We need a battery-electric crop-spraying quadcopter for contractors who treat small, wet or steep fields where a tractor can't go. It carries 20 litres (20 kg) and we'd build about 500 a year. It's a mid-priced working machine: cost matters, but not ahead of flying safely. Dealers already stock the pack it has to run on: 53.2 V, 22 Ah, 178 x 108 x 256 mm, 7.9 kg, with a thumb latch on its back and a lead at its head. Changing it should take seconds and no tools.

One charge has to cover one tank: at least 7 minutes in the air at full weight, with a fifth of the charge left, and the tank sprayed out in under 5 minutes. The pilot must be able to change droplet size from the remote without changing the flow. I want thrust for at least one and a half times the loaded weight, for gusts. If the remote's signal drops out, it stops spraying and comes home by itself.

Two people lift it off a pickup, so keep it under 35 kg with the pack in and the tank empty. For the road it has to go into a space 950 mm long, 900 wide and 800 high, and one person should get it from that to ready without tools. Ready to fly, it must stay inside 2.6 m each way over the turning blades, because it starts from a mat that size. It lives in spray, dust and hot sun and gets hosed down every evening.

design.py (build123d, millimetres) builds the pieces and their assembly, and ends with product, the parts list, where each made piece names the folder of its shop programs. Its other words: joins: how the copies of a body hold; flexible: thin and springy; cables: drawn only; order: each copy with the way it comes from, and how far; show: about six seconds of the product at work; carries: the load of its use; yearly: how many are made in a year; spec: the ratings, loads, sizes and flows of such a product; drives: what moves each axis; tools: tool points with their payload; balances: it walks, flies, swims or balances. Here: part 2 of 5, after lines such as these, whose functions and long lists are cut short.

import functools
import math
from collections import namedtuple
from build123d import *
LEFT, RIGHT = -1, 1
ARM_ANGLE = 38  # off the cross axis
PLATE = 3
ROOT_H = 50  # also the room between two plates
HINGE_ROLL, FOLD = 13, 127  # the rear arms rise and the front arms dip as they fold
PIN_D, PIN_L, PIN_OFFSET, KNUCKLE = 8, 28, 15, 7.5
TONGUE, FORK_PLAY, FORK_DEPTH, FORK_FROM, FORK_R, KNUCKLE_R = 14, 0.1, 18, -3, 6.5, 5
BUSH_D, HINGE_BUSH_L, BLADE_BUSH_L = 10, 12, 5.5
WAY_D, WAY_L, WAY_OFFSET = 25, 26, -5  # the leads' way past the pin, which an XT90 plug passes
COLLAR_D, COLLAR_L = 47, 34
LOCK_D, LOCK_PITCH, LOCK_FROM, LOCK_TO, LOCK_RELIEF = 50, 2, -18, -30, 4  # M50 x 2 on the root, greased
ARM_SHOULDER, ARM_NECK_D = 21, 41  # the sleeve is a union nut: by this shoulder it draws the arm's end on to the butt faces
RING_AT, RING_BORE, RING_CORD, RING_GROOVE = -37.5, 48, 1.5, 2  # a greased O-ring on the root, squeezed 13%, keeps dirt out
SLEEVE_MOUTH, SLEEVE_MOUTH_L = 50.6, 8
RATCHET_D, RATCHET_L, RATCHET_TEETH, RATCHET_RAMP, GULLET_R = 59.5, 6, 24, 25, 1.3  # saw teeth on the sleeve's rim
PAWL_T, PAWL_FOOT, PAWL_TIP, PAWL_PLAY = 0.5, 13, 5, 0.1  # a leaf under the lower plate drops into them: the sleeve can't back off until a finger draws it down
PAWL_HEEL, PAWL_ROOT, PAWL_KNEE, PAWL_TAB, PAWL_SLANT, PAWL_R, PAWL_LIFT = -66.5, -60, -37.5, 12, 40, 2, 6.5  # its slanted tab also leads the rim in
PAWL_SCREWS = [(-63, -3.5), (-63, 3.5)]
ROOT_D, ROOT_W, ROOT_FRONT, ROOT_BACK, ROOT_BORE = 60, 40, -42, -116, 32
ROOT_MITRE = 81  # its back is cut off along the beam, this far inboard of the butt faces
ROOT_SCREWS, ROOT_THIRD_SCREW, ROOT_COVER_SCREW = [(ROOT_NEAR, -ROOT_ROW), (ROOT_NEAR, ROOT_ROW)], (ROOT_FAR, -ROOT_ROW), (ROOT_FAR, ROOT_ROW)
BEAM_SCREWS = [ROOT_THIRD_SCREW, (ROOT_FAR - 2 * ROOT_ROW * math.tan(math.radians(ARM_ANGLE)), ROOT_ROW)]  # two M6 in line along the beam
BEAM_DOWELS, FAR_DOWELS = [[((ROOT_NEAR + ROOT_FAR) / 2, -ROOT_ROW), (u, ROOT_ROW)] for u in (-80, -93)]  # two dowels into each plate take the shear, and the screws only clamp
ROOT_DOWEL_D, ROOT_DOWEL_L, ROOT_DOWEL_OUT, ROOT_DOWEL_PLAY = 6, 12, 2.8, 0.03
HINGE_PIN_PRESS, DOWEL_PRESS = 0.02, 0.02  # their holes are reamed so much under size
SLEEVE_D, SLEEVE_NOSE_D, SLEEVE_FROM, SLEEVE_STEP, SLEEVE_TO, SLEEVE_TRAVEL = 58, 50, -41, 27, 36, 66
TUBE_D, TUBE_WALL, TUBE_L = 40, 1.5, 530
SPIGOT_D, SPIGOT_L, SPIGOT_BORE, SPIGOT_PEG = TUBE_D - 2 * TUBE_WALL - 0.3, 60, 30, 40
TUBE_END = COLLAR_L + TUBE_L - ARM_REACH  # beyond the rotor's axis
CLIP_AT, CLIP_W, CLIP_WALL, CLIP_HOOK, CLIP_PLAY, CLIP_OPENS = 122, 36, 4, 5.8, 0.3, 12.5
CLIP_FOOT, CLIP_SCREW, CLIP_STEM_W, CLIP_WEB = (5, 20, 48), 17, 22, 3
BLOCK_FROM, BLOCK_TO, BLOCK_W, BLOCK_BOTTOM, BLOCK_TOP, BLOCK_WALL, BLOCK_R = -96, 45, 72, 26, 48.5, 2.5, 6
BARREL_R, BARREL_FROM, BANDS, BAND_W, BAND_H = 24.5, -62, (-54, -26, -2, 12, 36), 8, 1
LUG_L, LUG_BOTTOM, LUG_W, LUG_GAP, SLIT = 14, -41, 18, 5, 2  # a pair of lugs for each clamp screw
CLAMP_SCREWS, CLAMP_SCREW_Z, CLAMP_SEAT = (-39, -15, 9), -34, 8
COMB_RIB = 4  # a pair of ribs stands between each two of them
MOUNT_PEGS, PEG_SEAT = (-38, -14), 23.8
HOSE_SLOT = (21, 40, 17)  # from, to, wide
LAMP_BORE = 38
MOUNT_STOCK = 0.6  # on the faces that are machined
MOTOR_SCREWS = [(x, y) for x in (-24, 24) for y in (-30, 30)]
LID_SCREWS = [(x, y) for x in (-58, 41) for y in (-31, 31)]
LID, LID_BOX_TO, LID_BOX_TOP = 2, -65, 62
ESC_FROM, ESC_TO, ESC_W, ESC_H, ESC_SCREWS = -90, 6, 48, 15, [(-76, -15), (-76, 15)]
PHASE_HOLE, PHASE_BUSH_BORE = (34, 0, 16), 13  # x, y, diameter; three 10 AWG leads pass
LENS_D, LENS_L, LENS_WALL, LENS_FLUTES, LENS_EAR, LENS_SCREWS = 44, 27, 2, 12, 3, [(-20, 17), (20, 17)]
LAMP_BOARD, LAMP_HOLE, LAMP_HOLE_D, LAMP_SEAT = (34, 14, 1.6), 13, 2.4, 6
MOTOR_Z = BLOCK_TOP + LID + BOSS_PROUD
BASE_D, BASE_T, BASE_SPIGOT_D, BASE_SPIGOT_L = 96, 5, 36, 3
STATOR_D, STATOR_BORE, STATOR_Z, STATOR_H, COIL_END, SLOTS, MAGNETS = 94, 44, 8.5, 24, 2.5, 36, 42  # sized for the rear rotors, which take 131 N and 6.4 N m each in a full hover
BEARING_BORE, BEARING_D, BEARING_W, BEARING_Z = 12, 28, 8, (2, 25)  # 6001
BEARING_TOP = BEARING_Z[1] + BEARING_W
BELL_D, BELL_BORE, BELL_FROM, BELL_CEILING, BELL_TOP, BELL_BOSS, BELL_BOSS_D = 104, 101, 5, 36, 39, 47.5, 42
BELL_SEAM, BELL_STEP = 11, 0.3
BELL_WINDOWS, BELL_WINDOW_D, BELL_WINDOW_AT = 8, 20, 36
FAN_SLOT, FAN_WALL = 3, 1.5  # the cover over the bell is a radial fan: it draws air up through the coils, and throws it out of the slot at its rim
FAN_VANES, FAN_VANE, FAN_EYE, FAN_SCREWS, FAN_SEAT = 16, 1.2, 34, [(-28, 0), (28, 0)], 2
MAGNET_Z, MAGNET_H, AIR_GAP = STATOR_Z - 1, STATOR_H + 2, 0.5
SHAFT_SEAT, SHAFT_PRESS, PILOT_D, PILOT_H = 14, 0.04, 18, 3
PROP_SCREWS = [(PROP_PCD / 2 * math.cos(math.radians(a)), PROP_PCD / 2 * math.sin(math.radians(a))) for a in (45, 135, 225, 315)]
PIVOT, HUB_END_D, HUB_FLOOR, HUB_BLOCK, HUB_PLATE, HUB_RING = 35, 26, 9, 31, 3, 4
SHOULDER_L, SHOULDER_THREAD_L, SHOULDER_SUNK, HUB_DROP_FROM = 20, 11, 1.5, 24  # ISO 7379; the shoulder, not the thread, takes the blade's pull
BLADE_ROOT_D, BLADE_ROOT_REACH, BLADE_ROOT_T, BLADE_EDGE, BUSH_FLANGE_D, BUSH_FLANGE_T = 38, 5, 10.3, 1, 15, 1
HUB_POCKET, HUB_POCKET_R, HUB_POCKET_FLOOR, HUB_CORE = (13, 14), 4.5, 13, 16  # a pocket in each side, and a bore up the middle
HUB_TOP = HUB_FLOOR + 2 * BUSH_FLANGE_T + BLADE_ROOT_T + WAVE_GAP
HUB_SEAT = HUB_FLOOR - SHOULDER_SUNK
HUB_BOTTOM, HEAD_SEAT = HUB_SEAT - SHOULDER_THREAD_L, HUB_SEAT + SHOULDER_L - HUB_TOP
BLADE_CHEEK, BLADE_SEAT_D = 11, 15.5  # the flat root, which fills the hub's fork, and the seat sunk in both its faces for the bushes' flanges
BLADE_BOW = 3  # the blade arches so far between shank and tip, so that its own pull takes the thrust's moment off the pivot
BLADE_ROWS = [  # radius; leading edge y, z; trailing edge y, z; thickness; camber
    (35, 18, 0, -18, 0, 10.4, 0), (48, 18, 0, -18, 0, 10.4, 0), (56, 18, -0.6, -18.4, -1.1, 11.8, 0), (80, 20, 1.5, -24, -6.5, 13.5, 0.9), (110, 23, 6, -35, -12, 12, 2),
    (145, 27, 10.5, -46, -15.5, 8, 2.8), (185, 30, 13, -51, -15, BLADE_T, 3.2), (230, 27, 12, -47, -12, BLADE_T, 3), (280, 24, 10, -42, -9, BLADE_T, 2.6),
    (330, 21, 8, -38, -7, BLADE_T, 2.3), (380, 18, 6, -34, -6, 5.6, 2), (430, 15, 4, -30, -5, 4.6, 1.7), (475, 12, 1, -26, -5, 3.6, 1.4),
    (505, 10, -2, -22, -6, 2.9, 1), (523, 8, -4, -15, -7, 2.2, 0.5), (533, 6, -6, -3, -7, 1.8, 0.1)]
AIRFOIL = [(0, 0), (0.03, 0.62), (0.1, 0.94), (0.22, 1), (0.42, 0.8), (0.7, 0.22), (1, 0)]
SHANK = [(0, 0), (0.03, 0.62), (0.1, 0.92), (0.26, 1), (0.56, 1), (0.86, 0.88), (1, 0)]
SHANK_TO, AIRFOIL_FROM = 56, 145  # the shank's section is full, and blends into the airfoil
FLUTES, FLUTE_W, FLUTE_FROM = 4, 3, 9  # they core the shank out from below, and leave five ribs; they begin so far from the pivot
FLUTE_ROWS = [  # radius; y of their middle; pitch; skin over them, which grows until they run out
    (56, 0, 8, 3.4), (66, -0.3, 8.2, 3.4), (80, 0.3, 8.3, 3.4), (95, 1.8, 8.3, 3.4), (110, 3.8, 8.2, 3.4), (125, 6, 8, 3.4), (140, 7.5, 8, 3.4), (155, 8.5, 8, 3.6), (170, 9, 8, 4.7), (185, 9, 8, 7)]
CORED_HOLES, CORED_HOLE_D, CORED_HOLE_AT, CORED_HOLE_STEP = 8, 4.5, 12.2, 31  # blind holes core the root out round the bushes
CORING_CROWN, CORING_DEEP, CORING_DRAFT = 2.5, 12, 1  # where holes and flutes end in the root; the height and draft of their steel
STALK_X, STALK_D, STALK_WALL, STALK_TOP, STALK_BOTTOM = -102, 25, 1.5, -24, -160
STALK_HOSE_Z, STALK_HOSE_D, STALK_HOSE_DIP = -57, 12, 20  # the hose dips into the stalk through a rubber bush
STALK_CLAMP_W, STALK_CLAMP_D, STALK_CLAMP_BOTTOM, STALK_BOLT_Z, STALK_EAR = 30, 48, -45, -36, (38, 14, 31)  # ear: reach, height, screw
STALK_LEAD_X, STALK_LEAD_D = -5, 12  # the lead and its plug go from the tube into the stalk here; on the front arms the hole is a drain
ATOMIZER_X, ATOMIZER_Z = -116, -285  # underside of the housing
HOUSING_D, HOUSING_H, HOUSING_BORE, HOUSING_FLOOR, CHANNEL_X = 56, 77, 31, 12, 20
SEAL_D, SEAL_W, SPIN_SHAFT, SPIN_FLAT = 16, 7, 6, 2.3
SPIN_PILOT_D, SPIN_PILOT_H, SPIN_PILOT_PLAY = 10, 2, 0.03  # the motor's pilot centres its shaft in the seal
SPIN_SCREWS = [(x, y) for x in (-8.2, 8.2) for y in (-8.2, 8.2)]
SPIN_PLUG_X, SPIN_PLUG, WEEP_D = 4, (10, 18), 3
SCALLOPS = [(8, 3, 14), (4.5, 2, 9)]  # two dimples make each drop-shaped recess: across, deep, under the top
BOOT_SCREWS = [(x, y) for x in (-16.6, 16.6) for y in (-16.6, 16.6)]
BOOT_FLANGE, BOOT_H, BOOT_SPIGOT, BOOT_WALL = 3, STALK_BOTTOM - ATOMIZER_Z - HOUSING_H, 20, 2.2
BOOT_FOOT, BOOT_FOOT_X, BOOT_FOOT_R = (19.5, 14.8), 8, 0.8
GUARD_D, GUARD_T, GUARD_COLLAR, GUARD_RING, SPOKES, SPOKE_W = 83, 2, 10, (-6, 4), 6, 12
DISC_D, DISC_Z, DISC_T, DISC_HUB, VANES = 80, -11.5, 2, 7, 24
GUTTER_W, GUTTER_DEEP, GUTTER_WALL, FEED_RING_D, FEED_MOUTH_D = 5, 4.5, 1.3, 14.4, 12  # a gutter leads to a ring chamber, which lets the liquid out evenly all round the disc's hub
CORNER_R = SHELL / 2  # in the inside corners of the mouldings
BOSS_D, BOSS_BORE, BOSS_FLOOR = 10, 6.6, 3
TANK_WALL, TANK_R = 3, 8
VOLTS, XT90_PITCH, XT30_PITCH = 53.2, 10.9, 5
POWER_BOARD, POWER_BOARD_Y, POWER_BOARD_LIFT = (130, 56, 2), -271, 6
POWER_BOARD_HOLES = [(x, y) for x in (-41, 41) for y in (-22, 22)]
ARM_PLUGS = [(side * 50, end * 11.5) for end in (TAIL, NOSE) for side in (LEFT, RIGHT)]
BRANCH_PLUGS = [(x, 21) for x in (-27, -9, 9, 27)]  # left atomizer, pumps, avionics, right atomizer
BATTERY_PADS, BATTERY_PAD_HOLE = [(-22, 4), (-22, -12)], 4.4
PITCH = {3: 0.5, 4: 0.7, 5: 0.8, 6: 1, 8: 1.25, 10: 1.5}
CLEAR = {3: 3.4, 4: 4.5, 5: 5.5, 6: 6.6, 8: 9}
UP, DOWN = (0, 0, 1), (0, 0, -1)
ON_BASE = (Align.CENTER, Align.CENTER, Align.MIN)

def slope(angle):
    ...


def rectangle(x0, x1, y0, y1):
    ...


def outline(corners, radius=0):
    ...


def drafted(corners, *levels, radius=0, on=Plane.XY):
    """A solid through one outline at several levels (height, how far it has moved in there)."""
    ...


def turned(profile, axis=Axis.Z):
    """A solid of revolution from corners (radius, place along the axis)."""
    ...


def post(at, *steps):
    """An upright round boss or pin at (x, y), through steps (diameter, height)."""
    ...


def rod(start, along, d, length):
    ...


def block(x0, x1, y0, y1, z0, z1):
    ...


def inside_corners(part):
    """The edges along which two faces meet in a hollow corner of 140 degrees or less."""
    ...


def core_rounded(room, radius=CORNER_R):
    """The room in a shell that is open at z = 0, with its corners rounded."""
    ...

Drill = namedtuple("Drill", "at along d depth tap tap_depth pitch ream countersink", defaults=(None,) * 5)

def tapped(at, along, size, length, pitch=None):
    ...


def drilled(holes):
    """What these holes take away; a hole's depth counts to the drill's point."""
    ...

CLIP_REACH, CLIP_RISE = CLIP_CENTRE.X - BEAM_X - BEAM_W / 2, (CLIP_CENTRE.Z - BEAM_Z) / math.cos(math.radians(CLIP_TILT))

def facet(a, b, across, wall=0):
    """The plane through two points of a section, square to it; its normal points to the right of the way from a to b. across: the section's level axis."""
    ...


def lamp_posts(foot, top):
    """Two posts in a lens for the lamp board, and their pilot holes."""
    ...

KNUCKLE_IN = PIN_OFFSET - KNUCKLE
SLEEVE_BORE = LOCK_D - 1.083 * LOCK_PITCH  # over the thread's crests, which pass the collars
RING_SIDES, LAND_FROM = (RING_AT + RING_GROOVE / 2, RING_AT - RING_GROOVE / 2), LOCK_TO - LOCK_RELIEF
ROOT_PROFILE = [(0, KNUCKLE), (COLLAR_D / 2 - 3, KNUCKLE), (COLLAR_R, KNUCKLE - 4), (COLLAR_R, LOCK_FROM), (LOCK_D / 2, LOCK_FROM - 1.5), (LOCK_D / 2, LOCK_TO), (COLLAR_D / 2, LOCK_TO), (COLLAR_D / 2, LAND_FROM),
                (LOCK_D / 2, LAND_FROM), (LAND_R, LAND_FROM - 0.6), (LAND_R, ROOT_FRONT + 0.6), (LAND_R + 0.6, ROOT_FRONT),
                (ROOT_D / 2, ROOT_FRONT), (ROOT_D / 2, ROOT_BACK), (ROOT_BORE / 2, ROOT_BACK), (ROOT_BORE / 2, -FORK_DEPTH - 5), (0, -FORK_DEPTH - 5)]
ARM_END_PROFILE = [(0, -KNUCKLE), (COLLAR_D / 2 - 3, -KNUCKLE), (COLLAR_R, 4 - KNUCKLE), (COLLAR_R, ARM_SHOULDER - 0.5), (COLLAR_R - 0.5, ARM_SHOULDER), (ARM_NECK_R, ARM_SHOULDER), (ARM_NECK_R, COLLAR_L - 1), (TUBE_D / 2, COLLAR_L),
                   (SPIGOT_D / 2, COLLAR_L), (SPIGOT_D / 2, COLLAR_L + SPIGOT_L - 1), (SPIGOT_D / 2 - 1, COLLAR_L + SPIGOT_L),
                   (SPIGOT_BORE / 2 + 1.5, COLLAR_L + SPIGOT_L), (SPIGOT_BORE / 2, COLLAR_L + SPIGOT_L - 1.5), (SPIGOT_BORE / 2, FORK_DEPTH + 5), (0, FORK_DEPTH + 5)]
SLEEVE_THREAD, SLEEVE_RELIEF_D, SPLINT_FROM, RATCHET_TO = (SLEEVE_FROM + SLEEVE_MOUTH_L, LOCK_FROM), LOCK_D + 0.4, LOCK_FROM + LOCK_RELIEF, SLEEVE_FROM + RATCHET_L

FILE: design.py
SLEEVE_PROFILE = [(SLEEVE_MOUTH / 2 + 0.5, SLEEVE_FROM), (SLEEVE_MOUTH / 2, SLEEVE_FROM + 1.2), (SLEEVE_MOUTH / 2, SLEEVE_THREAD[0]), (LOCK_D / 2, SLEEVE_THREAD[0]), (LOCK_D / 2, LOCK_FROM),
                  (SLEEVE_RELIEF_D / 2, LOCK_FROM), (SLEEVE_RELIEF_D / 2, SPLINT_FROM), (SLEEVE_BORE / 2, SPLINT_FROM), (COLLAR_D / 2, SPLINT_FROM + 1), (COLLAR_D / 2, ARM_SHOULDER),
                  (ARM_NECK_D / 2 + 0.4, ARM_SHOULDER), (ARM_NECK_D / 2, ARM_SHOULDER + 0.7), (ARM_NECK_D / 2, SLEEVE_TO), (SLEEVE_NOSE_D / 2 - 1, SLEEVE_TO), (SLEEVE_NOSE_D / 2, SLEEVE_TO - 1), (SLEEVE_NOSE_D / 2, SLEEVE_STEP),
                  (SLEEVE_D / 2 - 2, SLEEVE_STEP), (SLEEVE_D / 2, SLEEVE_STEP - 2), (SLEEVE_D / 2, RATCHET_TO), (RATCHET_D / 2, RATCHET_TO), (RATCHET_D / 2, SLEEVE_FROM + 0.3), (RATCHET_D / 2 - 0.3, SLEEVE_FROM)]
PAWL_Z = -ROOT_H / 2 - PLATE  # its upper face
PAWL_LEAF = [(PAWL_ROOT, -PAWL_FOOT, PAWL_Z - PAWL_TAB), (PAWL_KNEE + PAWL_TAB, PAWL_FOOT, PAWL_Z + 1)]  # what bends
ARM_END_PIN_HOLE = Drill((0, PIN_OFFSET, TONGUE / 2), DOWN, BUSH_D - 0.2, TONGUE + 6, ream=BUSH_D)
ARM_END_PEG_HOLES = [tapped((COLLAR_L + SPIGOT_PEG, 0, way * SPIGOT_D / 2), (0, 0, -way), 5, 7) for way in (1, -1)]


def knuckle_waste(way):
    """What goes from a turned end to leave the butt face and a rounded knuckle, which stands out along way * x."""
    with BuildPart() as waste:
        with BuildSketch() as flat:
            add(outline([(0, -COLLAR_D), (0, KNUCKLE_IN), (way * KNUCKLE, KNUCKLE_IN), (way * KNUCKLE, COLLAR_D), (way * COLLAR_D, COLLAR_D), (way * COLLAR_D, -COLLAR_D)]))
            fillet(flat.vertices().sort_by_distance((way * KNUCKLE, KNUCKLE_IN, 0))[0], KNUCKLE_R)
        extrude(amount=COLLAR_D, both=True)
    return waste.part


def root_holes(side):
    holes = [tapped((u, v, way * ROOT_H / 2), (0, 0, -way), 5, 11) for u, v in ROOT_SCREWS for way in (1, -1)]
    holes += [tapped((*at, side * ROOT_H / 2), (0, 0, -side), size, length) for at, size, length in ((ROOT_THIRD_SCREW, 5, 11), (ROOT_COVER_SCREW, 3, 7))]
    holes += [tapped((*at, -side * ROOT_H / 2), (0, 0, side), 6, 20) for at in BEAM_SCREWS]  # through into the bore
    holes += [tapped((*at, way * ROOT_H / 2), (0, 0, -way), 3, 5.5) for at in PAWL_SCREWS for way in (1, -1)]  # either face may lie below
    holes += [Drill((*at, way * ROOT_H / 2), (0, 0, -way), ROOT_DOWEL_D - 0.2, ROOT_DOWEL_L, ream=ROOT_DOWEL_D - DOWEL_PRESS) for way, dowels in ((-side, BEAM_DOWELS), (side, FAR_DOWELS)) for at in dowels]
    hinge = Plane(Rot(side * HINGE_ROLL, 0, 0))
    return holes + [Drill(tuple(hinge.from_local_coords((0, PIN_OFFSET, COLLAR_D / 2 - 3))), tuple(-hinge.z_dir), PIN_D - 0.2, COLLAR_D, ream=PIN_D - HINGE_PIN_PRESS)]


@functools.cache
def make_arm_root_right():
    roll, slot = Rot(HINGE_ROLL, 0, 0), TONGUE / 2 + FORK_PLAY
    with BuildPart() as root:
        add(turned(ROOT_PROFILE, Axis.X))
        add([block(ROOT_BACK, ROOT_FRONT, -ROOT_W / 2, ROOT_W / 2, -ROOT_H / 2, ROOT_H / 2) + block(ROOT_FRONT, KNUCKLE, -ROOT_D, ROOT_D, -ROOT_D, ROOT_D)], mode=Mode.INTERSECT)
        add(turned(rectangle(RING_BORE / 2, ROOT_D, *RING_SIDES), Axis.X), mode=Mode.SUBTRACT)
        split(bisect_by=Plane(Rot(0, 0, ARM_ANGLE) * Plane.YZ.offset(-ROOT_MITRE).location), keep=Keep.TOP)
        add(roll * knuckle_waste(1), mode=Mode.SUBTRACT)
        add(roll * block(-FORK_DEPTH, KNUCKLE, WAY_OFFSET, ROOT_D, -slot, slot), mode=Mode.SUBTRACT)
        add(roll * rod((KNUCKLE, WAY_OFFSET, 0), (-1, 0, 0), WAY_D, KNUCKLE + WAY_L), mode=Mode.SUBTRACT)
        add(drilled(root_holes(RIGHT)), mode=Mode.SUBTRACT)
    return root.part


def make_arm_root_left():
    with BuildPart() as root:
        add(make_arm_root_right())
        mirror(about=Plane.XY, mode=Mode.REPLACE)
    return root.part


def make_arm_end():
    with BuildPart() as end:
        add(turned(ARM_END_PROFILE, Axis.X))
        add(knuckle_waste(-1), mode=Mode.SUBTRACT)
        with BuildSketch(Plane.YZ.offset(FORK_DEPTH)):  # room for the fork's ears on each side of the tongue
            with Locations(*[(FORK_FROM + COLLAR_D / 2, way * (TONGUE + COLLAR_D) / 2) for way in (1, -1)]):
                RectangleRounded(COLLAR_D, COLLAR_D, FORK_R)
        extrude(amount=-FORK_DEPTH - KNUCKLE, mode=Mode.SUBTRACT)
        add(rod((-KNUCKLE, WAY_OFFSET, 0), (1, 0, 0), WAY_D, KNUCKLE + WAY_L), mode=Mode.SUBTRACT)
        add(drilled([ARM_END_PIN_HOLE, *ARM_END_PEG_HOLES]), mode=Mode.SUBTRACT)
    return end.part


def gullet_corners():
    """The lowest gullet, seen along the arm: up the tooth's face beside the pawl, and down the ramp, which bends the pawl by 0.3."""
    y, ramp = -PAWL_TIP / 2 - PAWL_PLAY, 9
    z = PAWL_Z + GULLET_R / slope(45 - RATCHET_RAMP / 2)
    return [(y, -RATCHET_D / 2 - 1), (y, z), (y + ramp, z - ramp * slope(RATCHET_RAMP))]


def make_lock_sleeve():
    with BuildSketch() as gullet:
        add(outline(gullet_corners()))
        fillet(gullet.vertices().sort_by(Axis.Y)[-1], GULLET_R)
    with BuildPart() as sleeve:
        add(turned(SLEEVE_PROFILE, Axis.X))
        with BuildSketch(Plane.YZ.offset(SLEEVE_FROM)):
            with PolarLocations(0, RATCHET_TEETH):
                add(gullet.sketch)
        extrude(amount=RATCHET_L, dir=(1, 0, 0), mode=Mode.SUBTRACT)
    return sleeve.part


def pawl_outline(tip):
    """Seen from above, as far as x = tip."""
    half = [(PAWL_HEEL, PAWL_FOOT / 2), (PAWL_ROOT, PAWL_FOOT / 2), (ROOT_FRONT - 1, PAWL_TIP / 2), (tip, PAWL_TIP / 2)]
    with BuildSketch() as flat:
        add(outline(half + [(x, -y) for x, y in reversed(half)]))
        fillet(flat.vertices().filter_by(lambda v: v.X < ROOT_FRONT), 2)
        with Locations(*PAWL_SCREWS):
            Circle(CLEAR[3] / 2, mode=Mode.SUBTRACT)
    return flat.sketch


def make_lock_pawl():
    """It lies about the arm's axis, with z up."""
    knee = Vector(PAWL_KNEE, PAWL_Z - PAWL_T / 2)
    with BuildPart() as pawl:
        with BuildSketch(Plane.XZ):
            with BuildLine():
                FilletPolyline((PAWL_HEEL, knee.Y), knee, knee + Vector(PAWL_TAB, 0).rotate(Axis.Z, -PAWL_SLANT), radius=PAWL_R + PAWL_T / 2)
            trace(line_width=PAWL_T)
        extrude(amount=PAWL_FOOT, both=True)
        extrude(pawl_outline(0), amount=ROOT_H, dir=DOWN, mode=Mode.INTERSECT)
    return pawl.part


def tube_holes(side):
    across = Plane(Rot(side * HINGE_ROLL, 0, 0)).z_dir
    holes = [Drill(tuple(Vector(SPIGOT_PEG, 0, 0) + across * way * TUBE_D / 2), tuple(across * -way), 5.1, 5) for way in (1, -1)]
    holes.append(Drill((TUBE_L - TUBE_END + STALK_X + STALK_LEAD_X, 0, -TUBE_D / 2), UP, STALK_LEAD_D, 8))
    return holes + [Drill((TUBE_L - TUBE_END + x, way * TUBE_D / 2, 0), (0, -way, 0), 4.2, 5) for x in MOUNT_PEGS for way in (1, -1)]


def tube_piece(side):
    with BuildPart() as tube:
        with BuildSketch(Plane.YZ):
            Circle(TUBE_D / 2)
            Circle(TUBE_D / 2 - TUBE_WALL, mode=Mode.SUBTRACT)
        extrude(amount=TUBE_L)
        add(drilled(tube_holes(side)), mode=Mode.SUBTRACT)
    return tube.part


def make_arm_tube_right():
    return tube_piece(RIGHT)


def make_arm_tube_left():
    return tube_piece(LEFT)


CLIP_HOLES = [Drill((CLIP_FOOT[0], 0, z), (-1, 0, 0), CLEAR[4], CLIP_FOOT[0] + 3) for z in (-CLIP_SCREW, CLIP_SCREW)]
CLIP_JAW = [(CLIP_REACH - 30, CLIP_RISE, -CLIP_W), (CLIP_REACH + 30, CLIP_RISE + 30, CLIP_W)]  # the long jaw, which the tube bends aside
CLIP_JAW_ROOT = (CLIP_REACH - TUBE_D / 2 - CLIP_PLAY - CLIP_WALL / 2, CLIP_RISE, 0)


def make_arm_clip(holes=True):
    """A springy C that holds about 160 N, or 35 at the pod, on a cranked stem which passes under the tank's shoulder; it is drawn from the plane z = 0 to both sides."""
    def both_ways(corners, half=CLIP_W / 2, way=1):
        return drafted(corners, (-half, way * half * slope(0.7)), (0, 0), (half, way * half * slope(0.7)))

    x, y, half, lean = CLIP_REACH, CLIP_RISE, CLIP_W / 2, CLIP_W / 2 * slope(0.7)
    inner, outer, hook = TUBE_D / 2 + CLIP_PLAY, TUBE_D / 2 + CLIP_PLAY + CLIP_WALL, TUBE_D / 2 - CLIP_HOOK
    with BuildPart() as clip:
        add(Pos(x, y) * turned([(inner, 0), (inner + lean, half), (outer - lean, half), (outer, 0), (outer - lean, -half), (inner + lean, -half)]))
        add(both_ways([(x - 1, y - outer - 5), (x + outer + 5, y - outer - 5), (x + outer + 5, y + outer + 5), (x + 5, y + outer + 5), (x + 5, y), (x - 1, y)], half + 1, -1), mode=Mode.SUBTRACT)
        add(both_ways([(x + dx, y + dy) for dx, dy in ((3, inner + 0.2), (8, inner - 1.4), (11.5, inner - 3.3), (14.6, hook), (20, hook + 3.8), (18, hook + 7), (10.5, outer - 2), (3, outer - 0.5))]))  # the long jaw's hook
        add(both_ways([(x + dx, y - dy) for dx, dy in ((-3, inner + 0.1), (8, inner), (15, inner + 2.5), (14, outer + 1), (7, outer - 0.3), (-3, outer - 0.5))]))  # the short jaw leads the tube in
        add(both_ways([(2, -7.5), (36, -7.5), (x - 6, y - 22), (x - 10, y - 20), (33.5, -3.5), (2, -3.5)], CLIP_STEM_W / 2))
        add(both_ways([(2, 3.5), (29, 3.5), (x - 17.5, y - 13), (x - 20.5, y - 10), (26.5, 7.5), (2, 7.5)], CLIP_STEM_W / 2))
        add(both_ways([(2, -5.5), (35, -5.5), (x - 8, y - 21.5), (x - 15, y - 17), (x - 19.5, y - 12), (28, 5.5), (2, 5.5)], CLIP_WEB / 2))  # the web makes one stiff beam of the stem's two flanges
        add(both_ways(rectangle(0, CLIP_FOOT[0], -CLIP_FOOT[1] / 2, CLIP_FOOT[1] / 2), CLIP_FOOT[2] / 2))
        fillet(inside_corners(clip.part).filter_by(lambda edge: edge.center().X < x - 3), CORNER_R)  # all along the stem
        if holes:
            add(drilled(CLIP_HOLES), mode=Mode.SUBTRACT)
    return clip.part


# ==== Pods

CAST_DRAFT = 1.5
MOUNT_FLOOR = BLOCK_BOTTOM + BLOCK_WALL
MOUNT_UPRIGHT_HOLES = ([Drill((x, y, MOTOR_Z), DOWN, CLEAR[4], MOTOR_Z - BLOCK_BOTTOM + 2) for x, y in MOTOR_SCREWS] + [tapped((x, y, BLOCK_TOP), DOWN, 3, 8) for x, y in LID_SCREWS]
                       + [Drill((x, y, MOUNT_FLOOR), DOWN, CLEAR[3], BLOCK_WALL + 2) for x, y in ESC_SCREWS])
MOUNT_LENS_HOLES = [tapped((BLOCK_TO, y, z), (-1, 0, 0), 3, 9) for y, z in LENS_SCREWS]
MOUNT_PEG_HOLES = [tapped((x, way * PEG_SEAT, 0), (0, -way, 0), 4, 6) for x in MOUNT_PEGS for way in (1, -1)]
MOUNT_CLAMP_HOLES = [hole for x in CLAMP_SCREWS for hole in (Drill((x, CLAMP_SEAT, CLAMP_SCREW_Z), (0, -1, 0), CLEAR[4], CLAMP_SEAT + 1), tapped((x, -1, CLAMP_SCREW_Z), (0, -1, 0), 4, LUG_W / 2 + 1))]
SPOT_FACE_D, SAW_D, SAW_STOP, SAW_IN = 9, 100, 12, 2.5  # the saw reaches so far into the bore that the slit runs out open into the hose's slot
SAW_Z = SAW_IN - TUBE_D / 2 - SAW_D / 2


def barrel(radius, x0, x1):
    """A U about the tube, drafted all round, that hangs from the block."""
    top, c, s = BLOCK_BOTTOM + 1, math.cos(math.radians(CAST_DRAFT)), math.sin(math.radians(CAST_DRAFT))
    wide = radius / c + top * slope(CAST_DRAFT)
    with BuildPart() as part:
        with BuildSketch(Plane.YZ.offset(x0)):
            with BuildLine():
                ThreePointArc((-radius * c, -radius * s), (0, -radius), (radius * c, -radius * s))
                Polyline((radius * c, -radius * s), (wide, top), (-wide, top), (-radius * c, -radius * s))
            make_face()
        extrude(amount=x1 - x0, dir=(1, 0, 0))
        add(drafted(rectangle(x0, x1, -BLOCK_W, BLOCK_W), (-radius - 1, (top + radius + 1) * slope(0.8)), (top, 0)), mode=Mode.INTERSECT)
    return part.part


@functools.cache
def mount_rooms():
    """The rooms in the casting: for the controller, for the tube, for the lamp, and the hose's slot."""
    plan = rectangle(BLOCK_FROM, BLOCK_TO + MOUNT_STOCK, -BLOCK_W / 2, BLOCK_W / 2)
    deep = BLOCK_TOP - MOUNT_FLOOR
    with BuildPart() as box:
        add(drafted(plan, (MOUNT_FLOOR, BLOCK_WALL + deep * slope(2)), (BLOCK_TOP, BLOCK_WALL), radius=3))
        add(drafted(rectangle(BARREL_FROM + 4, TUBE_END + 12, 3 - BARREL_R, BARREL_R - 3), (15, 0.7), (MOUNT_FLOOR, 0), radius=2) - rod((BARREL_FROM, 0, 0), (1, 0, 0), TUBE_D + 7, 120))
        add(drafted(rectangle(TUBE_END + 3, BLOCK_TO - 5, 3.5 - BARREL_R, BARREL_R - 3.5), (7, 0.9), (MOUNT_FLOOR, 0), radius=4))
    tube = turned([(0, BARREL_FROM - 2), (TUBE_D / 2 - 0.3, BARREL_FROM - 2), (TUBE_D / 2 - 1.1, TUBE_END), (0, TUBE_END)], Axis.X)
    lamp = turned([(0, TUBE_END), (LAMP_BORE / 2 - 0.3, TUBE_END), (LAMP_BORE / 2 + 0.7, BLOCK_TO + 3), (0, BLOCK_TO + 3)], Axis.X)
    slot = drafted(rectangle(*HOSE_SLOT[:2], -HOSE_SLOT[2] / 2, HOSE_SLOT[2] / 2), (-BARREL_R - 3, 0), (-10, 1), radius=4)
    return box.part, tube, lamp, slot

@functools.cache
def mount_outside():
    to = BLOCK_TO + MOUNT_STOCK
    teeth = [(x, LUG_L, 2) for x in CLAMP_SCREWS] + [((a + b) / 2, COMB_RIB, 1) for a, b in zip(CLAMP_SCREWS, CLAMP_SCREWS[1:])]
    with BuildPart() as outside:
        add(drafted(rectangle(BLOCK_FROM, to + 1.2, -BLOCK_W / 2, BLOCK_W / 2), (BLOCK_BOTTOM, (BLOCK_TOP - BLOCK_BOTTOM) * slope(CAST_DRAFT)), (BLOCK_TOP, 0), radius=BLOCK_R))
        add(barrel(BARREL_R, BARREL_FROM, to + 0.5))
        add([barrel(BARREL_R + BAND_H, x - BAND_W / 2, x + BAND_W / 2) for x in BANDS])
        add([drafted(rectangle(x - long / 2, x + long / 2, -LUG_W / 2, LUG_W / 2), (LUG_BOTTOM, 0.4), (-TUBE_D / 2, -0.2), radius=corner) for x, long, corner in teeth])
        add(drafted(rectangle(CLAMP_SCREWS[0] - LUG_L, CLAMP_SCREWS[-1] + LUG_L, -LUG_GAP / 2, LUG_GAP / 2), (LUG_BOTTOM - 1, -0.4), (-BARREL_R - BAND_H - 0.5, 0.3)), mode=Mode.SUBTRACT)
    return outside.part


def mount_bosses(more=0):
    kinds = ((MOTOR_SCREWS, 9.8 + more, MOTOR_Z), (LID_SCREWS, 8.4 + more, BLOCK_TOP))
    return [post(at, (foot, MOUNT_FLOOR - 1), (foot - 1.4, top)) for places, foot, top in kinds for at in places]


@functools.cache
def mount_casting():
    with BuildPart() as casting:
        add(mount_outside())
        add(list(mount_rooms()), mode=Mode.SUBTRACT)
        add(mount_bosses())
    return casting.part


def make_motor_mount():
    with BuildPart() as mount:
        add(mount_casting())
        split(bisect_by=Plane.YZ.offset(BLOCK_TO), keep=Keep.BOTTOM)
        add(rod((TUBE_END, 0, 0), (-1, 0, 0), TUBE_D, TUBE_END - BARREL_FROM + 1), mode=Mode.SUBTRACT)
        add(turned([(0, BARREL_FROM), (TUBE_D / 2 + 1.3, BARREL_FROM), (0, BARREL_FROM + TUBE_D / 2 + 1.3)], Axis.X), mode=Mode.SUBTRACT)
        with BuildSketch(Plane.XZ):  # the sawn slit
            with Locations((SAW_STOP - SAW_D, SAW_Z)):
                SlotCenterToCenter(2 * SAW_D, SAW_D)
        extrude(amount=SLIT / 2, both=True, mode=Mode.SUBTRACT)
        add([rod((x, CLAMP_SEAT, CLAMP_SCREW_Z), (0, 1, 0), SPOT_FACE_D, 5) for x in CLAMP_SCREWS], mode=Mode.SUBTRACT)
        add([rod(hole.at, -Vector(hole.along), SPOT_FACE_D, 5) for hole in MOUNT_PEG_HOLES], mode=Mode.SUBTRACT)
        add(drilled(MOUNT_UPRIGHT_HOLES + MOUNT_LENS_HOLES + MOUNT_PEG_HOLES + MOUNT_CLAMP_HOLES), mode=Mode.SUBTRACT)
    return mount.part


def lid_hood(wall=0):
    """The hood over the controller's capacitors."""
    top = LID_BOX_TOP - BLOCK_TOP - wall
    return drafted(rectangle(BLOCK_FROM + 0.5, LID_BOX_TO, 0.5 - BLOCK_W / 2, BLOCK_W / 2 - 0.5), (0, wall), (top - 2, wall + 0.6), (top, wall + 2.2), radius=BLOCK_R - wall)


def make_pod_lid():
    with BuildPart() as lid:
        with BuildSketch():
            add(outline(rectangle(BLOCK_FROM, BLOCK_TO, -BLOCK_W / 2, BLOCK_W / 2), BLOCK_R))
            Circle(BASE_SPIGOT_D / 2 + 0.3, mode=Mode.SUBTRACT)
            with Locations(PHASE_HOLE[:2]):
                Circle(PHASE_HOLE[2] / 2 + 1, mode=Mode.SUBTRACT)
            with Locations(*[(x, math.copysign(abs(y) + 5, y)) for x, y in MOTOR_SCREWS]):  # the motor stands on the mount's own bosses
                SlotCenterToCenter(10, 9.4, rotation=90, mode=Mode.SUBTRACT)
            with Locations(*LID_SCREWS):
                Circle(CLEAR[3] / 2, mode=Mode.SUBTRACT)
        extrude(amount=LID)
        add(lid_hood())
        add([drafted(rectangle(LID_BOX_TO - 1.5, -BELL_D / 2 - 2, y - 0.9, y + 0.9), (LID, 0), (LID + 5, 0.15)) for y in (-16, -8, 0, 8, 16)])
        fillet(inside_corners(lid.part), LID / 4)
        add(core_rounded(lid_hood(LID)), mode=Mode.SUBTRACT)
    return lid.part


def lens_dome(wall=0):
    r, high = LENS_D / 2 - wall, LENS_L - wall
    with BuildPart() as dome:
        add(post((0, 0), (2 * r, 0), (2 * r - 2 * high * slope(3), high)))
        fillet(dome.edges().group_by(Axis.Z)[-1], 10 - wall)
    return dome.part


def make_pod_lens():
    posts, pilots = lamp_posts(LAMP_SEAT, LENS_L - LENS_WALL)
    with BuildPart() as lens:
        add(lens_dome())
        with BuildSketch():
            for x, y in LENS_SCREWS:
                with Locations((0.92 * x, 0.92 * y)):
                    SlotCenterToCenter(4.2, 7, rotation=math.degrees(math.atan2(y, x)))
            with Locations(*LENS_SCREWS):
                Circle(CLEAR[3] / 2, mode=Mode.SUBTRACT)
        extrude(amount=LENS_EAR)
        with PolarLocations(0, LENS_FLUTES):
            add(drafted(rectangle(LENS_D / 2 - 3, LENS_D / 2 + 1.2, -1.2, 1.2), (0, 0), (LENS_L - 9, 0.45)))
        add(lens_dome(LENS_WALL), mode=Mode.SUBTRACT)
        add([p & lens_dome(LENS_WALL / 2) for p in posts])
        add(pilots, mode=Mode.SUBTRACT)
    return lens.part


def make_lamp_board():
    with BuildPart() as board:
        with BuildSketch():
            RectangleRounded(*LAMP_BOARD[:2], 5)
            with Locations((-LAMP_HOLE, 0), (LAMP_HOLE, 0)):
                Circle(LAMP_HOLE_D / 2, mode=Mode.SUBTRACT)
        extrude(amount=LAMP_BOARD[2])
    return board.part


def make_power_board():
    with BuildPart() as board:
        with BuildSketch():
            RectangleRounded(*POWER_BOARD[:2], 3)
            with Locations(*POWER_BOARD_HOLES):
                Circle(1.6, mode=Mode.SUBTRACT)
            with Locations(*BATTERY_PADS):
                Circle(BATTERY_PAD_HOLE / 2, mode=Mode.SUBTRACT)
            with Locations(*[(x + math.copysign(1, x), y + way * XT90_PITCH / 2) for x, y in ARM_PLUGS for way in (1, -1)]):
                Circle(1.9, mode=Mode.SUBTRACT)
            with Locations(*[(x + dx, y) for x, y in BRANCH_PLUGS for dx in (-XT30_PITCH, 0)]):
                Circle(0.95, mode=Mode.SUBTRACT)
        extrude(amount=POWER_BOARD[2])
    return board.part


# ==== Motors

BORE_GROOVE, SHAFT_GROOVE = (29.4, 1.3), (11.5, 1.1)  # DIN 472 and DIN 471: diameter, width
BASE_PROFILE = [(BEARING_D / 2 + 0.5, -BASE_SPIGOT_L), (BASE_SPIGOT_D / 2 - 0.5, -BASE_SPIGOT_L), (BASE_SPIGOT_D / 2, 0.5 - BASE_SPIGOT_L), (BASE_SPIGOT_D / 2, 0), (BASE_D / 2 - 0.5, 0),
                (BASE_D / 2, 0.5), (BASE_D / 2, BASE_T), (STATOR_BORE / 2 + 3, BASE_T), (STATOR_BORE / 2 + 3, STATOR_Z), (STATOR_BORE / 2 - 0.02, STATOR_Z), (STATOR_BORE / 2 - 0.02, BEARING_TOP + 1),
                (STATOR_BORE / 2 - 1, BEARING_TOP + 2), (BEARING_D / 2 - 1.8, BEARING_TOP + 2), (BEARING_D / 2 - 1.8, BEARING_TOP), (BEARING_D / 2, BEARING_TOP), (BEARING_D / 2, BEARING_Z[0]),
                (BORE_GROOVE[0] / 2, BEARING_Z[0]), (BORE_GROOVE[0] / 2, BEARING_Z[0] - BORE_GROOVE[1]), (BEARING_D / 2, BEARING_Z[0] - BORE_GROOVE[1]), (BEARING_D / 2, 0.5 - BASE_SPIGOT_L)]
BASE_VENTS = [(x, way * y, d) for way in (1, -1) for x, y, d in ((0, 38, 16), (-15.5, 38.5, 10), (15.5, 38.5, 10))]  # where the base overhangs the pod's lid
BASE_HOLES = ([tapped((x, y, 0), UP, 4, BASE_T + 2) for x, y in MOTOR_SCREWS] + [Drill((x, y, 0), UP, d, BASE_T + 0.3 * d + 1) for x, y, d in [PHASE_HOLE, *BASE_VENTS]])
MAGNET_TOP = MAGNET_Z + MAGNET_H
BELL_PROFILE = [(BELL_BORE / 2 + 0.4, BELL_FROM), (BELL_D / 2 - BELL_STEP, BELL_FROM), (BELL_D / 2 - BELL_STEP, BELL_SEAM), (BELL_D / 2, BELL_SEAM + BELL_STEP),
                (BELL_D / 2, BELL_TOP - 0.5), (BELL_D / 2 - 0.5, BELL_TOP), (BELL_BOSS_D / 2, BELL_TOP), (BELL_BOSS_D / 2, BELL_BOSS - 0.5),
                (BELL_BOSS_D / 2 - 0.5, BELL_BOSS), (SHAFT_SEAT / 2 + 0.5, BELL_BOSS), (SHAFT_SEAT / 2, BELL_BOSS - 0.5), (SHAFT_SEAT / 2, BELL_CEILING), (BELL_BORE / 2 - 1.5, BELL_CEILING),
                (BELL_BORE / 2 - 1.5, MAGNET_TOP), (BELL_BORE / 2, MAGNET_TOP), (BELL_BORE / 2, BELL_FROM + 0.4)]
CROWN = BELL_TOP - BELL_CEILING
BELL_HOLES = ([tapped((x, y, BELL_BOSS), DOWN, 4, BELL_BOSS - BELL_CEILING + 2) for x, y in PROP_SCREWS] + [tapped((x, y, BELL_TOP), DOWN, 3, CROWN + 1.5) for x, y in FAN_SCREWS]
              + [Drill(tuple(Vector(BELL_WINDOW_AT, 0, BELL_TOP).rotate(Axis.Z, (k + 0.5) * 360 / BELL_WINDOWS)), DOWN, BELL_WINDOW_D, CROWN + 7) for k in range(BELL_WINDOWS)])
SEAT_R, SHAFT_END = (SHAFT_SEAT + SHAFT_PRESS) / 2, -1.5
SHAFT_PROFILE = [(0, SHAFT_END), (BEARING_BORE / 2 - 0.6, SHAFT_END), (BEARING_BORE / 2, SHAFT_END + 0.6), (BEARING_BORE / 2, BEARING_Z[0] - SHAFT_GROOVE[1]), (SHAFT_GROOVE[0] / 2, BEARING_Z[0] - SHAFT_GROOVE[1]),
                 (SHAFT_GROOVE[0] / 2, BEARING_Z[0]), (BEARING_BORE / 2, BEARING_Z[0]), (BEARING_BORE / 2, BEARING_TOP), (SEAT_R - 0.2, BEARING_TOP), (SEAT_R, BEARING_TOP + 0.6), (SEAT_R, BELL_BOSS),
                 (PILOT_D / 2 - 0.03, BELL_BOSS), (PILOT_D / 2 - 0.03, BELL_BOSS + PILOT_H - 0.6), (PILOT_D / 2 - 0.6, BELL_BOSS + PILOT_H), (0, BELL_BOSS + PILOT_H)]
SPACER_L = BEARING_Z[1] - BEARING_Z[0] - BEARING_W
SPACER_PROFILE = [(BEARING_D / 2 - 1.8, 0), (BEARING_D / 2 - 0.1, 0), (BEARING_D / 2 - 0.1, SPACER_L - 0.4), (BEARING_D / 2 - 0.5, SPACER_L), (BEARING_D / 2 - 1.8, SPACER_L)]


def make_motor_base():
    with BuildPart() as base:
        add(turned(BASE_PROFILE))
        add(drilled(BASE_HOLES), mode=Mode.SUBTRACT)
    return base.part


def make_motor_bell():
    with BuildPart() as bell:
        add(turned(BELL_PROFILE))
        add(drilled(BELL_HOLES), mode=Mode.SUBTRACT)
    return bell.part


def make_fan_cover():
    """z from the bell's crown, on which its vanes stand; its two screws lie under the propeller's hub."""
    eye, rim, top = BELL_BOSS_D / 2 + 0.15, BELL_D / 2, FAN_SLOT + FAN_WALL
    with BuildPart() as cover:
        add(turned([(eye + 0.4, 0), (eye + FAN_WALL, 0), (eye + FAN_WALL + 0.1, FAN_SLOT), (rim, FAN_SLOT), (rim - 0.1, top - 0.7), (rim - 2.5, top), (eye, top), (eye, FAN_SLOT), (eye + 0.05, 0.5)]))
        with PolarLocations(0, FAN_VANES):
            add(drafted(rectangle(FAN_EYE, rim - 1.5, -FAN_VANE / 2, FAN_VANE / 2), (0, 0.05), (FAN_SLOT, 0)))
        add([post(at, (BOSS_D - 1.2, 0), (BOSS_D - 1, FAN_SLOT)) for at in FAN_SCREWS])
        add([post(at, (CLEAR[3], 0), (CLEAR[3], FAN_SEAT), (6.1, FAN_SEAT), (6.2, top)) for at in FAN_SCREWS], mode=Mode.SUBTRACT)
    return cover.part


def make_motor_shaft():
    with BuildPart() as shaft:
        add(turned(SHAFT_PROFILE))
    return shaft.part


def make_bearing_spacer():
    with BuildPart() as spacer:
        add(turned(SPACER_PROFILE))
    return spacer.part


# ==== Propellers

def hub_outline():
    with BuildSketch() as flat:
        SlotCenterToCenter(2 * PIVOT, HUB_END_D)
        Circle(BELL_BOSS_D / 2)
        fillet(flat.vertices().filter_by(lambda v: 1 < abs(v.X) < BELL_BOSS_D / 2 and abs(v.Y) > 1), 8)
    return flat.sketch


PIVOTS = [(-PIVOT, 0), (PIVOT, 0)]
HUB_HOLES = [Drill((x, y, HUB_TOP), DOWN, CLEAR[4], HUB_TOP + 3) for x, y in PROP_SCREWS] + [tapped((x, y, HUB_SEAT), DOWN, 6, SHOULDER_THREAD_L + 2) for x, y in PIVOTS]
HUB_HOLES += [Drill((0, 0, HUB_TOP), DOWN, HUB_CORE, HUB_TOP + 3)]
HUB_PLATE_BORE = 14


def make_prop_hub():
    with BuildPart() as hub:
        extrude(Plane.XY.offset(HUB_BOTTOM) * hub_outline(), amount=HUB_TOP - HUB_BOTTOM)
        add(block(-HUB_DROP_FROM, HUB_DROP_FROM, -BELL_D, BELL_D, HUB_BOTTOM, 0), mode=Mode.SUBTRACT)
        add([block(x0, x0 + BELL_D, -BELL_D, BELL_D, HUB_FLOOR, HUB_TOP) for x0 in (HUB_BLOCK / 2, -HUB_BLOCK / 2 - BELL_D)], mode=Mode.SUBTRACT)
        Cylinder(PILOT_D / 2, PILOT_H + 0.5, align=ON_BASE, mode=Mode.SUBTRACT)
        for way in (1, -1):
            with BuildSketch(Plane((0, way * HUB_POCKET_FLOOR, HUB_TOP / 2), x_dir=(1, 0, 0), z_dir=(0, way, 0))):
                RectangleRounded(*HUB_POCKET, HUB_POCKET_R)
            extrude(amount=BELL_BOSS_D / 2, mode=Mode.SUBTRACT)
        add(drilled(HUB_HOLES) + [rod((x, y, HUB_SEAT), UP, PIN_D, SHOULDER_SUNK) for x, y in PIVOTS], mode=Mode.SUBTRACT)
    return hub.part


def make_hub_plate():
    with BuildPart() as plate:
        extrude(hub_outline(), amount=HUB_PLATE)
        with BuildSketch(Plane.XY.offset(HUB_PLATE)):  # a ring round each blade screw's head
            with Locations(*PIVOTS):
                Circle(HUB_END_D / 2 - 1)
        extrude(amount=HUB_RING)
        add([rod((x, y, HEAD_SEAT), UP, HUB_PLATE_BORE, HUB_RING) for x, y in PIVOTS], mode=Mode.SUBTRACT)
        add([rod((x, y, 0), UP, CLEAR[4], HUB_PLATE) for x, y in PROP_SCREWS] + [rod((x, y, 0), UP, PIN_D + 0.1, HEAD_SEAT) for x, y in PIVOTS], mode=Mode.SUBTRACT)
    return plate.part


def blade_points(row, face):
    """Points from the leading to the trailing edge: face 1 is the top, -1 the underside, 0 the camber line."""
    r, y0, z0, y1, z1, thick, camber = row
    blend = min(max((AIRFOIL_FROM - r) / (AIRFOIL_FROM - SHANK_TO), 0), 1) ** 2
    section = [(s + (place - s) * blend, t + (full - t) * blend) for (s, t), (place, full) in zip(AIRFOIL, SHANK)]
    span = max((r - SHANK_TO) / (BLADE_ROWS[-1][0] - SHANK_TO), 0)
    bow = 4 * BLADE_BOW * span * (1 - span)
    return [Vector(r - PIVOT, y0 + (y1 - y0) * s, bow + z0 + (z1 - z0) * s + 4 * camber * s * (1 - s) + face * (BLADE_EDGE + (thick - BLADE_EDGE) * t) / 2) for s, t in section]


def blade_section(row):
    top, under = blade_points(row, 1), blade_points(row, -1)
    steps = [math.sqrt(s) for s, _ in AIRFOIL]
    return Wire([Edge.make_spline(top, parameters=steps), Edge.make_line(top[-1], under[-1]), Edge.make_spline(under, parameters=steps), Edge.make_line(under[0], top[0])])


@functools.cache
def blade_loft():
    return Solid.make_loft([blade_section(row) for row in BLADE_ROWS])


def arch(x, y, crown, width, keep=Keep.BOTH):
    """The section of a flute or a cored hole, or one half of it: round at its crown, and drafted below."""
    r, flare = width / 2, CORING_DEEP * math.tan(math.radians(CORING_DRAFT))
    with BuildSketch(Plane((x, y, crown), x_dir=(0, 1, 0), z_dir=(1, 0, 0))) as section:
        with BuildLine():
            Polyline((-r, -r), (-r - flare, -CORING_DEEP), (r + flare, -CORING_DEEP), (r, -r))
            ThreePointArc((r, -r), (0, 0), (-r, -r))
        make_face()
        if keep != Keep.BOTH:
            split(bisect_by=Plane.YZ, keep=keep)
    return section.sketch


@functools.cache
def blade_coring():
    """The flutes follow the blade's top face, so that the skin over them stays even."""
    with BuildPart() as coring:
        for k in range(CORED_HOLES):
            at = Vector(-CORED_HOLE_AT, 0).rotate(Axis.Z, (k - (CORED_HOLES - 1) / 2) * CORED_HOLE_STEP)
            revolve(arch(at.X, at.Y, CORING_CROWN, CORED_HOLE_D, Keep.TOP), Axis(at, UP))
        for lane in [k - (FLUTES - 1) / 2 for k in range(FLUTES)]:
            start = (FLUTE_FROM, lane * FLUTE_ROWS[0][2])
            revolve(arch(*start, CORING_CROWN, FLUTE_W, Keep.TOP), Axis((*start, 0), UP), 180)
            sections = [arch(*start, CORING_CROWN, FLUTE_W)]
            for r, middle, pitch, skin in FLUTE_ROWS:
                x, y = r - PIVOT, middle + lane * pitch
                top = max(point.Z for point, _ in blade_loft().find_intersection_points(Axis((x, y, 0), UP)))
                sections.append(arch(x, y, top - skin, FLUTE_W))
            loft(sections)
    return coring.solids()


BLADE_BUSH_HOLE = Drill((0, 0, BLADE_ROOT_T / 2), DOWN, BUSH_D - 0.2, BLADE_ROOT_T + 5, ream=BUSH_D)


@functools.cache
def make_blade_ccw(reamed=True, cored=True):
    """The root takes 3 kN."""
    half, cheek = BLADE_ROOT_T / 2, BLADE_CHEEK / 2
    levels = [(BLADE_ROOT_D - less, way * z) for way in (-1, 1) for less, z in [(0, 1.4), (0.2, cheek)][::way]]
    with BuildPart() as blade:
        add(blade_loft())
        for d, z in levels:
            with BuildSketch(Plane((BLADE_ROOT_REACH / 2, 0, z))):
                SlotCenterToCenter(BLADE_ROOT_REACH, d)
        loft(ruled=True)
        add([post((0, 0), (BLADE_SEAT_D, way * half), (BLADE_SEAT_D + 0.2, way * cheek)) for way in (-1, 1)], mode=Mode.SUBTRACT)
        add(drilled([BLADE_BUSH_HOLE]) if reamed else post((0, 0), (BUSH_D - 0.5, -half), (BUSH_D - 0.7, -1.4), (BUSH_D - 0.7, 1.4), (BUSH_D - 0.5, half)), mode=Mode.SUBTRACT)
        if cored:
            add(blade_coring(), mode=Mode.SUBTRACT)
    return blade.part


def make_blade_cw(reamed=True, cored=True):
    with BuildPart() as blade:
        add(make_blade_ccw(reamed, cored))
        mirror(about=Plane.XZ, mode=Mode.REPLACE)
    return blade.part


# ==== Atomizers

def stalk_clamp_outline():
    """Seen along the arm tube."""
    with BuildSketch() as flat:
        Circle(STALK_CLAMP_D / 2)
        add(outline(rectangle(-STALK_CLAMP_W / 2, STALK_CLAMP_W / 2, STALK_CLAMP_BOTTOM, 0), 2))
        add(outline(rectangle(0, STALK_EAR[0], -STALK_EAR[1] / 2, STALK_EAR[1] / 2), 2))
        fillet(flat.vertices().filter_by(lambda v: abs(math.hypot(v.X, v.Y) - STALK_CLAMP_D / 2) < 0.01 and min(abs(v.X), abs(v.Y)) > 1), 4.5)
    return flat.sketch


STALK_CLAMP_HOLES = [Drill((0, STALK_EAR[2], -STALK_EAR[1] / 2), UP, CLEAR[4], STALK_EAR[1] / 2 + 0.9), tapped((0, STALK_EAR[2], 0), UP, 4, STALK_EAR[1] / 2 + 2),
                     Drill((STALK_LEAD_X, 0, STALK_TOP), UP, STALK_LEAD_D, 11)]
STALK_BOLT_HOLE = Drill((0, STALK_CLAMP_W / 2, STALK_BOLT_Z), (0, -1, 0), CLEAR[4], STALK_CLAMP_W + 3)


def make_stalk_clamp():
    with BuildPart() as clamp:
        extrude(Plane.YZ * stalk_clamp_outline(), amount=STALK_CLAMP_W / 2, both=True)
        add(rod((-STALK_CLAMP_W, 0, 0), (1, 0, 0), TUBE_D, 2 * STALK_CLAMP_W), mode=Mode.SUBTRACT)
        add(rod((0, 0, STALK_TOP), DOWN, STALK_D + 0.1, STALK_CLAMP_W), mode=Mode.SUBTRACT)
        add(block(-STALK_CLAMP_W, STALK_CLAMP_W, 0, STALK_CLAMP_D, -SLIT / 2, SLIT / 2), mode=Mode.SUBTRACT)
        add(drilled([*STALK_CLAMP_HOLES, STALK_BOLT_HOLE]), mode=Mode.SUBTRACT)
    return clamp.part


STALK_HOLES = [STALK_BOLT_HOLE, Drill((STALK_D / 2, 0, STALK_HOSE_Z), (-1, 0, 0), STALK_HOSE_D, 10)]


def make_stalk():
    with BuildPart() as stalk:
        with BuildSketch(Plane.XY.offset(STALK_BOTTOM)):
            Circle(STALK_D / 2)
            Circle(STALK_D / 2 - STALK_WALL, mode=Mode.SUBTRACT)
        extrude(amount=STALK_TOP - STALK_BOTTOM)
        add(drilled(STALK_HOLES), mode=Mode.SUBTRACT)
    return stalk.part


BOOT_X = STALK_X - ATOMIZER_X


def boot_room():
    inside = STALK_D / 2 - STALK_WALL - BOOT_WALL
    with BuildPart() as room:
        with BuildSketch(Plane((BOOT_FOOT_X, 0, 0))):
            Ellipse(*(r - BOOT_WALL for r in BOOT_FOOT))
        with BuildSketch(Plane((BOOT_X, 0, BOOT_H - 1))):
            Circle(inside)
        loft()
        add(post((BOOT_X, 0), (2 * inside, BOOT_H - 1), (2 * inside - 0.5, BOOT_H + BOOT_SPIGOT)))
    return room.part


def make_atomizer_cap():
    spigot, rim = STALK_D - 2 * STALK_WALL - 0.3, HOUSING_D / 2
    with BuildPart() as cap:
        Cylinder(rim + 2, BOOT_FLANGE, align=ON_BASE)
        with BuildSketch(Plane((BOOT_FOOT_X, 0, 0))):
            Ellipse(*BOOT_FOOT)
        with BuildSketch(Plane((BOOT_X, 0, BOOT_H))):
            Circle(STALK_D / 2)
        loft()
        fillet(inside_corners(cap.part), BOOT_FOOT_R)
        add(post((0, 0), (HOUSING_D, 0), (HOUSING_D - 0.2, BOOT_FLANGE - 0.5), (HOUSING_D - 0.9, BOOT_FLANGE + 0.2), (HOUSING_D - 2, BOOT_H + 1)), mode=Mode.INTERSECT)
        add(post((BOOT_X, 0), (spigot, BOOT_H), (spigot - 0.6, BOOT_H + BOOT_SPIGOT)))
        add(boot_room(), mode=Mode.SUBTRACT)
        add([rod((x, y, 0), UP, 3.2, BOOT_FLANGE) for x, y in BOOT_SCREWS], mode=Mode.SUBTRACT)
    return cap.part


CHANNEL_D, NIPPLE_IN, NIPPLE_OUT = 5, 7, 16
HOUSING_CORES = [(21.7 * math.cos(math.radians(a)), 21.7 * math.sin(math.radians(a))) for a in range(30, 360, 30) if a % 180 != 90]  # they save weight, and open downward
HOUSING_PROFILE = [(SEAL_D / 2 + 0.5, 0), (HOUSING_D / 2 - CORNER_R, 0), (HOUSING_D / 2, CORNER_R), (HOUSING_D / 2, HOUSING_H), (HOUSING_BORE / 2 + 0.5, HOUSING_H), (HOUSING_BORE / 2, HOUSING_H - 0.5),
                   (HOUSING_BORE / 2, HOUSING_FLOOR), (SPIN_PILOT_D / 2, HOUSING_FLOOR), (SPIN_PILOT_D / 2, SEAL_W), (SEAL_D / 2, SEAL_W), (SEAL_D / 2, 0.5)]
HOUSING_HOLES = ([Drill((CHANNEL_X, 0, HOUSING_H), DOWN, CHANNEL_D, HOUSING_H / 2 + 3, 6, NIPPLE_IN + 2, PITCH[6]), Drill((CHANNEL_X, 0, 0), UP, CHANNEL_D, HOUSING_H / 2 + 3)]  # the liquid's channel
                 + [Drill((x, y, 0), UP, CLEAR[3], HOUSING_FLOOR + 2) for x, y in SPIN_SCREWS] + [tapped((x, y, HOUSING_H), DOWN, 3, 7) for x, y in BOOT_SCREWS]
                 + [Drill((x, y, 0), UP, 9.5, HOUSING_H - HOUSING_FLOOR) for x, y in HOUSING_CORES]
                 + [Drill((0, way * HOUSING_D / 2, HOUSING_FLOOR + WEEP_D / 2 - 0.2), (0, -way, 0), WEEP_D, (HOUSING_D - HOUSING_BORE) / 2 + 1.5) for way in (1, -1)]  # they drain the motor's room
                 + [Drill(tuple(way * HOUSING_D / 2 + Vector(0, 0, HOUSING_H - drop)), tuple(-way), d, deep) for way in (Vector(at).normalized() for at in BOOT_SCREWS) for d, deep, drop in SCALLOPS[::-1]])


def make_atomizer_housing():
    """The motor stands on its floor, and the spray in its wall takes the heat away."""
    with BuildPart() as housing:
        add(turned(HOUSING_PROFILE))
        add(drilled(HOUSING_HOLES), mode=Mode.SUBTRACT)
    return housing.part


def feed_room(wall=0):
    """The gutter from the housing's channel and the ring chamber round the shaft, with or without their wall."""
    with BuildPart() as room:
        with BuildSketch() as plan:
            Circle(FEED_RING_D / 2 + wall)
            with Locations((CHANNEL_X / 2, 0)):
                SlotCenterToCenter(CHANNEL_X, GUTTER_W + 2 * wall)
            fillet(plan.vertices().filter_by(lambda v: 0 < v.X < CHANNEL_X / 2 and abs(v.Y) > 1), GUTTER_WALL + 2 * CORNER_R - wall)
        extrude(amount=-GUTTER_DEEP - wall, taper=1)
        fillet(room.edges().group_by(Axis.Z)[0], GUTTER_WALL / 2 + wall / 2)
    return room.part


def make_disc_guard():
    """A cup under the housing, on whose face it is bedded with sealant, with spokes to a ring above the disc's rim."""
    cup, ring, (low, high) = HOUSING_D / 2 + 0.1, GUARD_D / 2, GUARD_RING
    with BuildPart() as windows:
        add(turned([(cup + 2.4, low), (ring - 2.2, low), (ring - 2.4, 0), (ring - 2.2, high), (cup + 2.1, GUARD_COLLAR), (cup + 2.4, 0)]))
        with PolarLocations((cup + ring) / 2, SPOKES, 30):
            Box(ring - cup, SPOKE_W, 3 * GUARD_COLLAR, mode=Mode.SUBTRACT)
    with BuildPart() as guard:
        add(turned([(SPIN_SHAFT / 2 + 2, -GUARD_T), (cup + 2.4, -GUARD_T), (cup + 2.4, 0), (cup + 2.1, GUARD_COLLAR), (cup + 0.2, GUARD_COLLAR), (cup, 0), (SPIN_SHAFT / 2 + 2, 0)]))
        add(turned([(ring - 2.2, low), (ring - 0.2, low), (ring, 0), (ring - 0.2, high), (ring - 2.2, high), (ring - 2.4, 0)]))
        add([turned(rectangle(cup + 1, ring - 1, -GUARD_T, 0)), feed_room(GUTTER_WALL)])
        fillet(inside_corners(guard.part), CORNER_R)
        add(windows.part, mode=Mode.SUBTRACT)
        add([feed_room(), rod((0, 0, -GUTTER_DEEP), DOWN, FEED_MOUTH_D, GUTTER_WALL)] + [rod((x, y, 0), DOWN, CLEAR[3], GUARD_T) for x, y in SPIN_SCREWS], mode=Mode.SUBTRACT)
    return guard.part


def flatted(d, flat):
    with BuildSketch() as section:
        Circle(d / 2)
        add(outline(rectangle(flat, d, -d, d)), mode=Mode.SUBTRACT)
    return section.sketch


def make_spray_disc():
    with BuildPart() as disc:
        Cylinder(DISC_D / 2, DISC_T, align=ON_BASE)
        add(post((0, 0), (11, DISC_T), (10.6, DISC_HUB)))
        with BuildSketch(Plane.XY.offset(DISC_T)):
            with PolarLocations(DISC_D / 2 - 7.5, VANES):
                Rectangle(14, 1.2)
        extrude(amount=2.5)
        extrude(flatted(SPIN_SHAFT + 0.1, SPIN_FLAT + 0.05), amount=DISC_HUB, dir=UP, mode=Mode.SUBTRACT)
    return disc.part


# ==== Tank

def faceted(box, facets=()):
    """A block cut by planes, with every edge rounded."""
    with BuildPart() as part:
        add(block(*box))
        for plane in facets:
            split(bisect_by=plane, keep=Keep.BOTTOM)
        fillet(part.edges(), TANK_R)
    return part.part

def chain(points, across):
    return [facet(a, b, across) for a, b in zip(points, points[1:])]
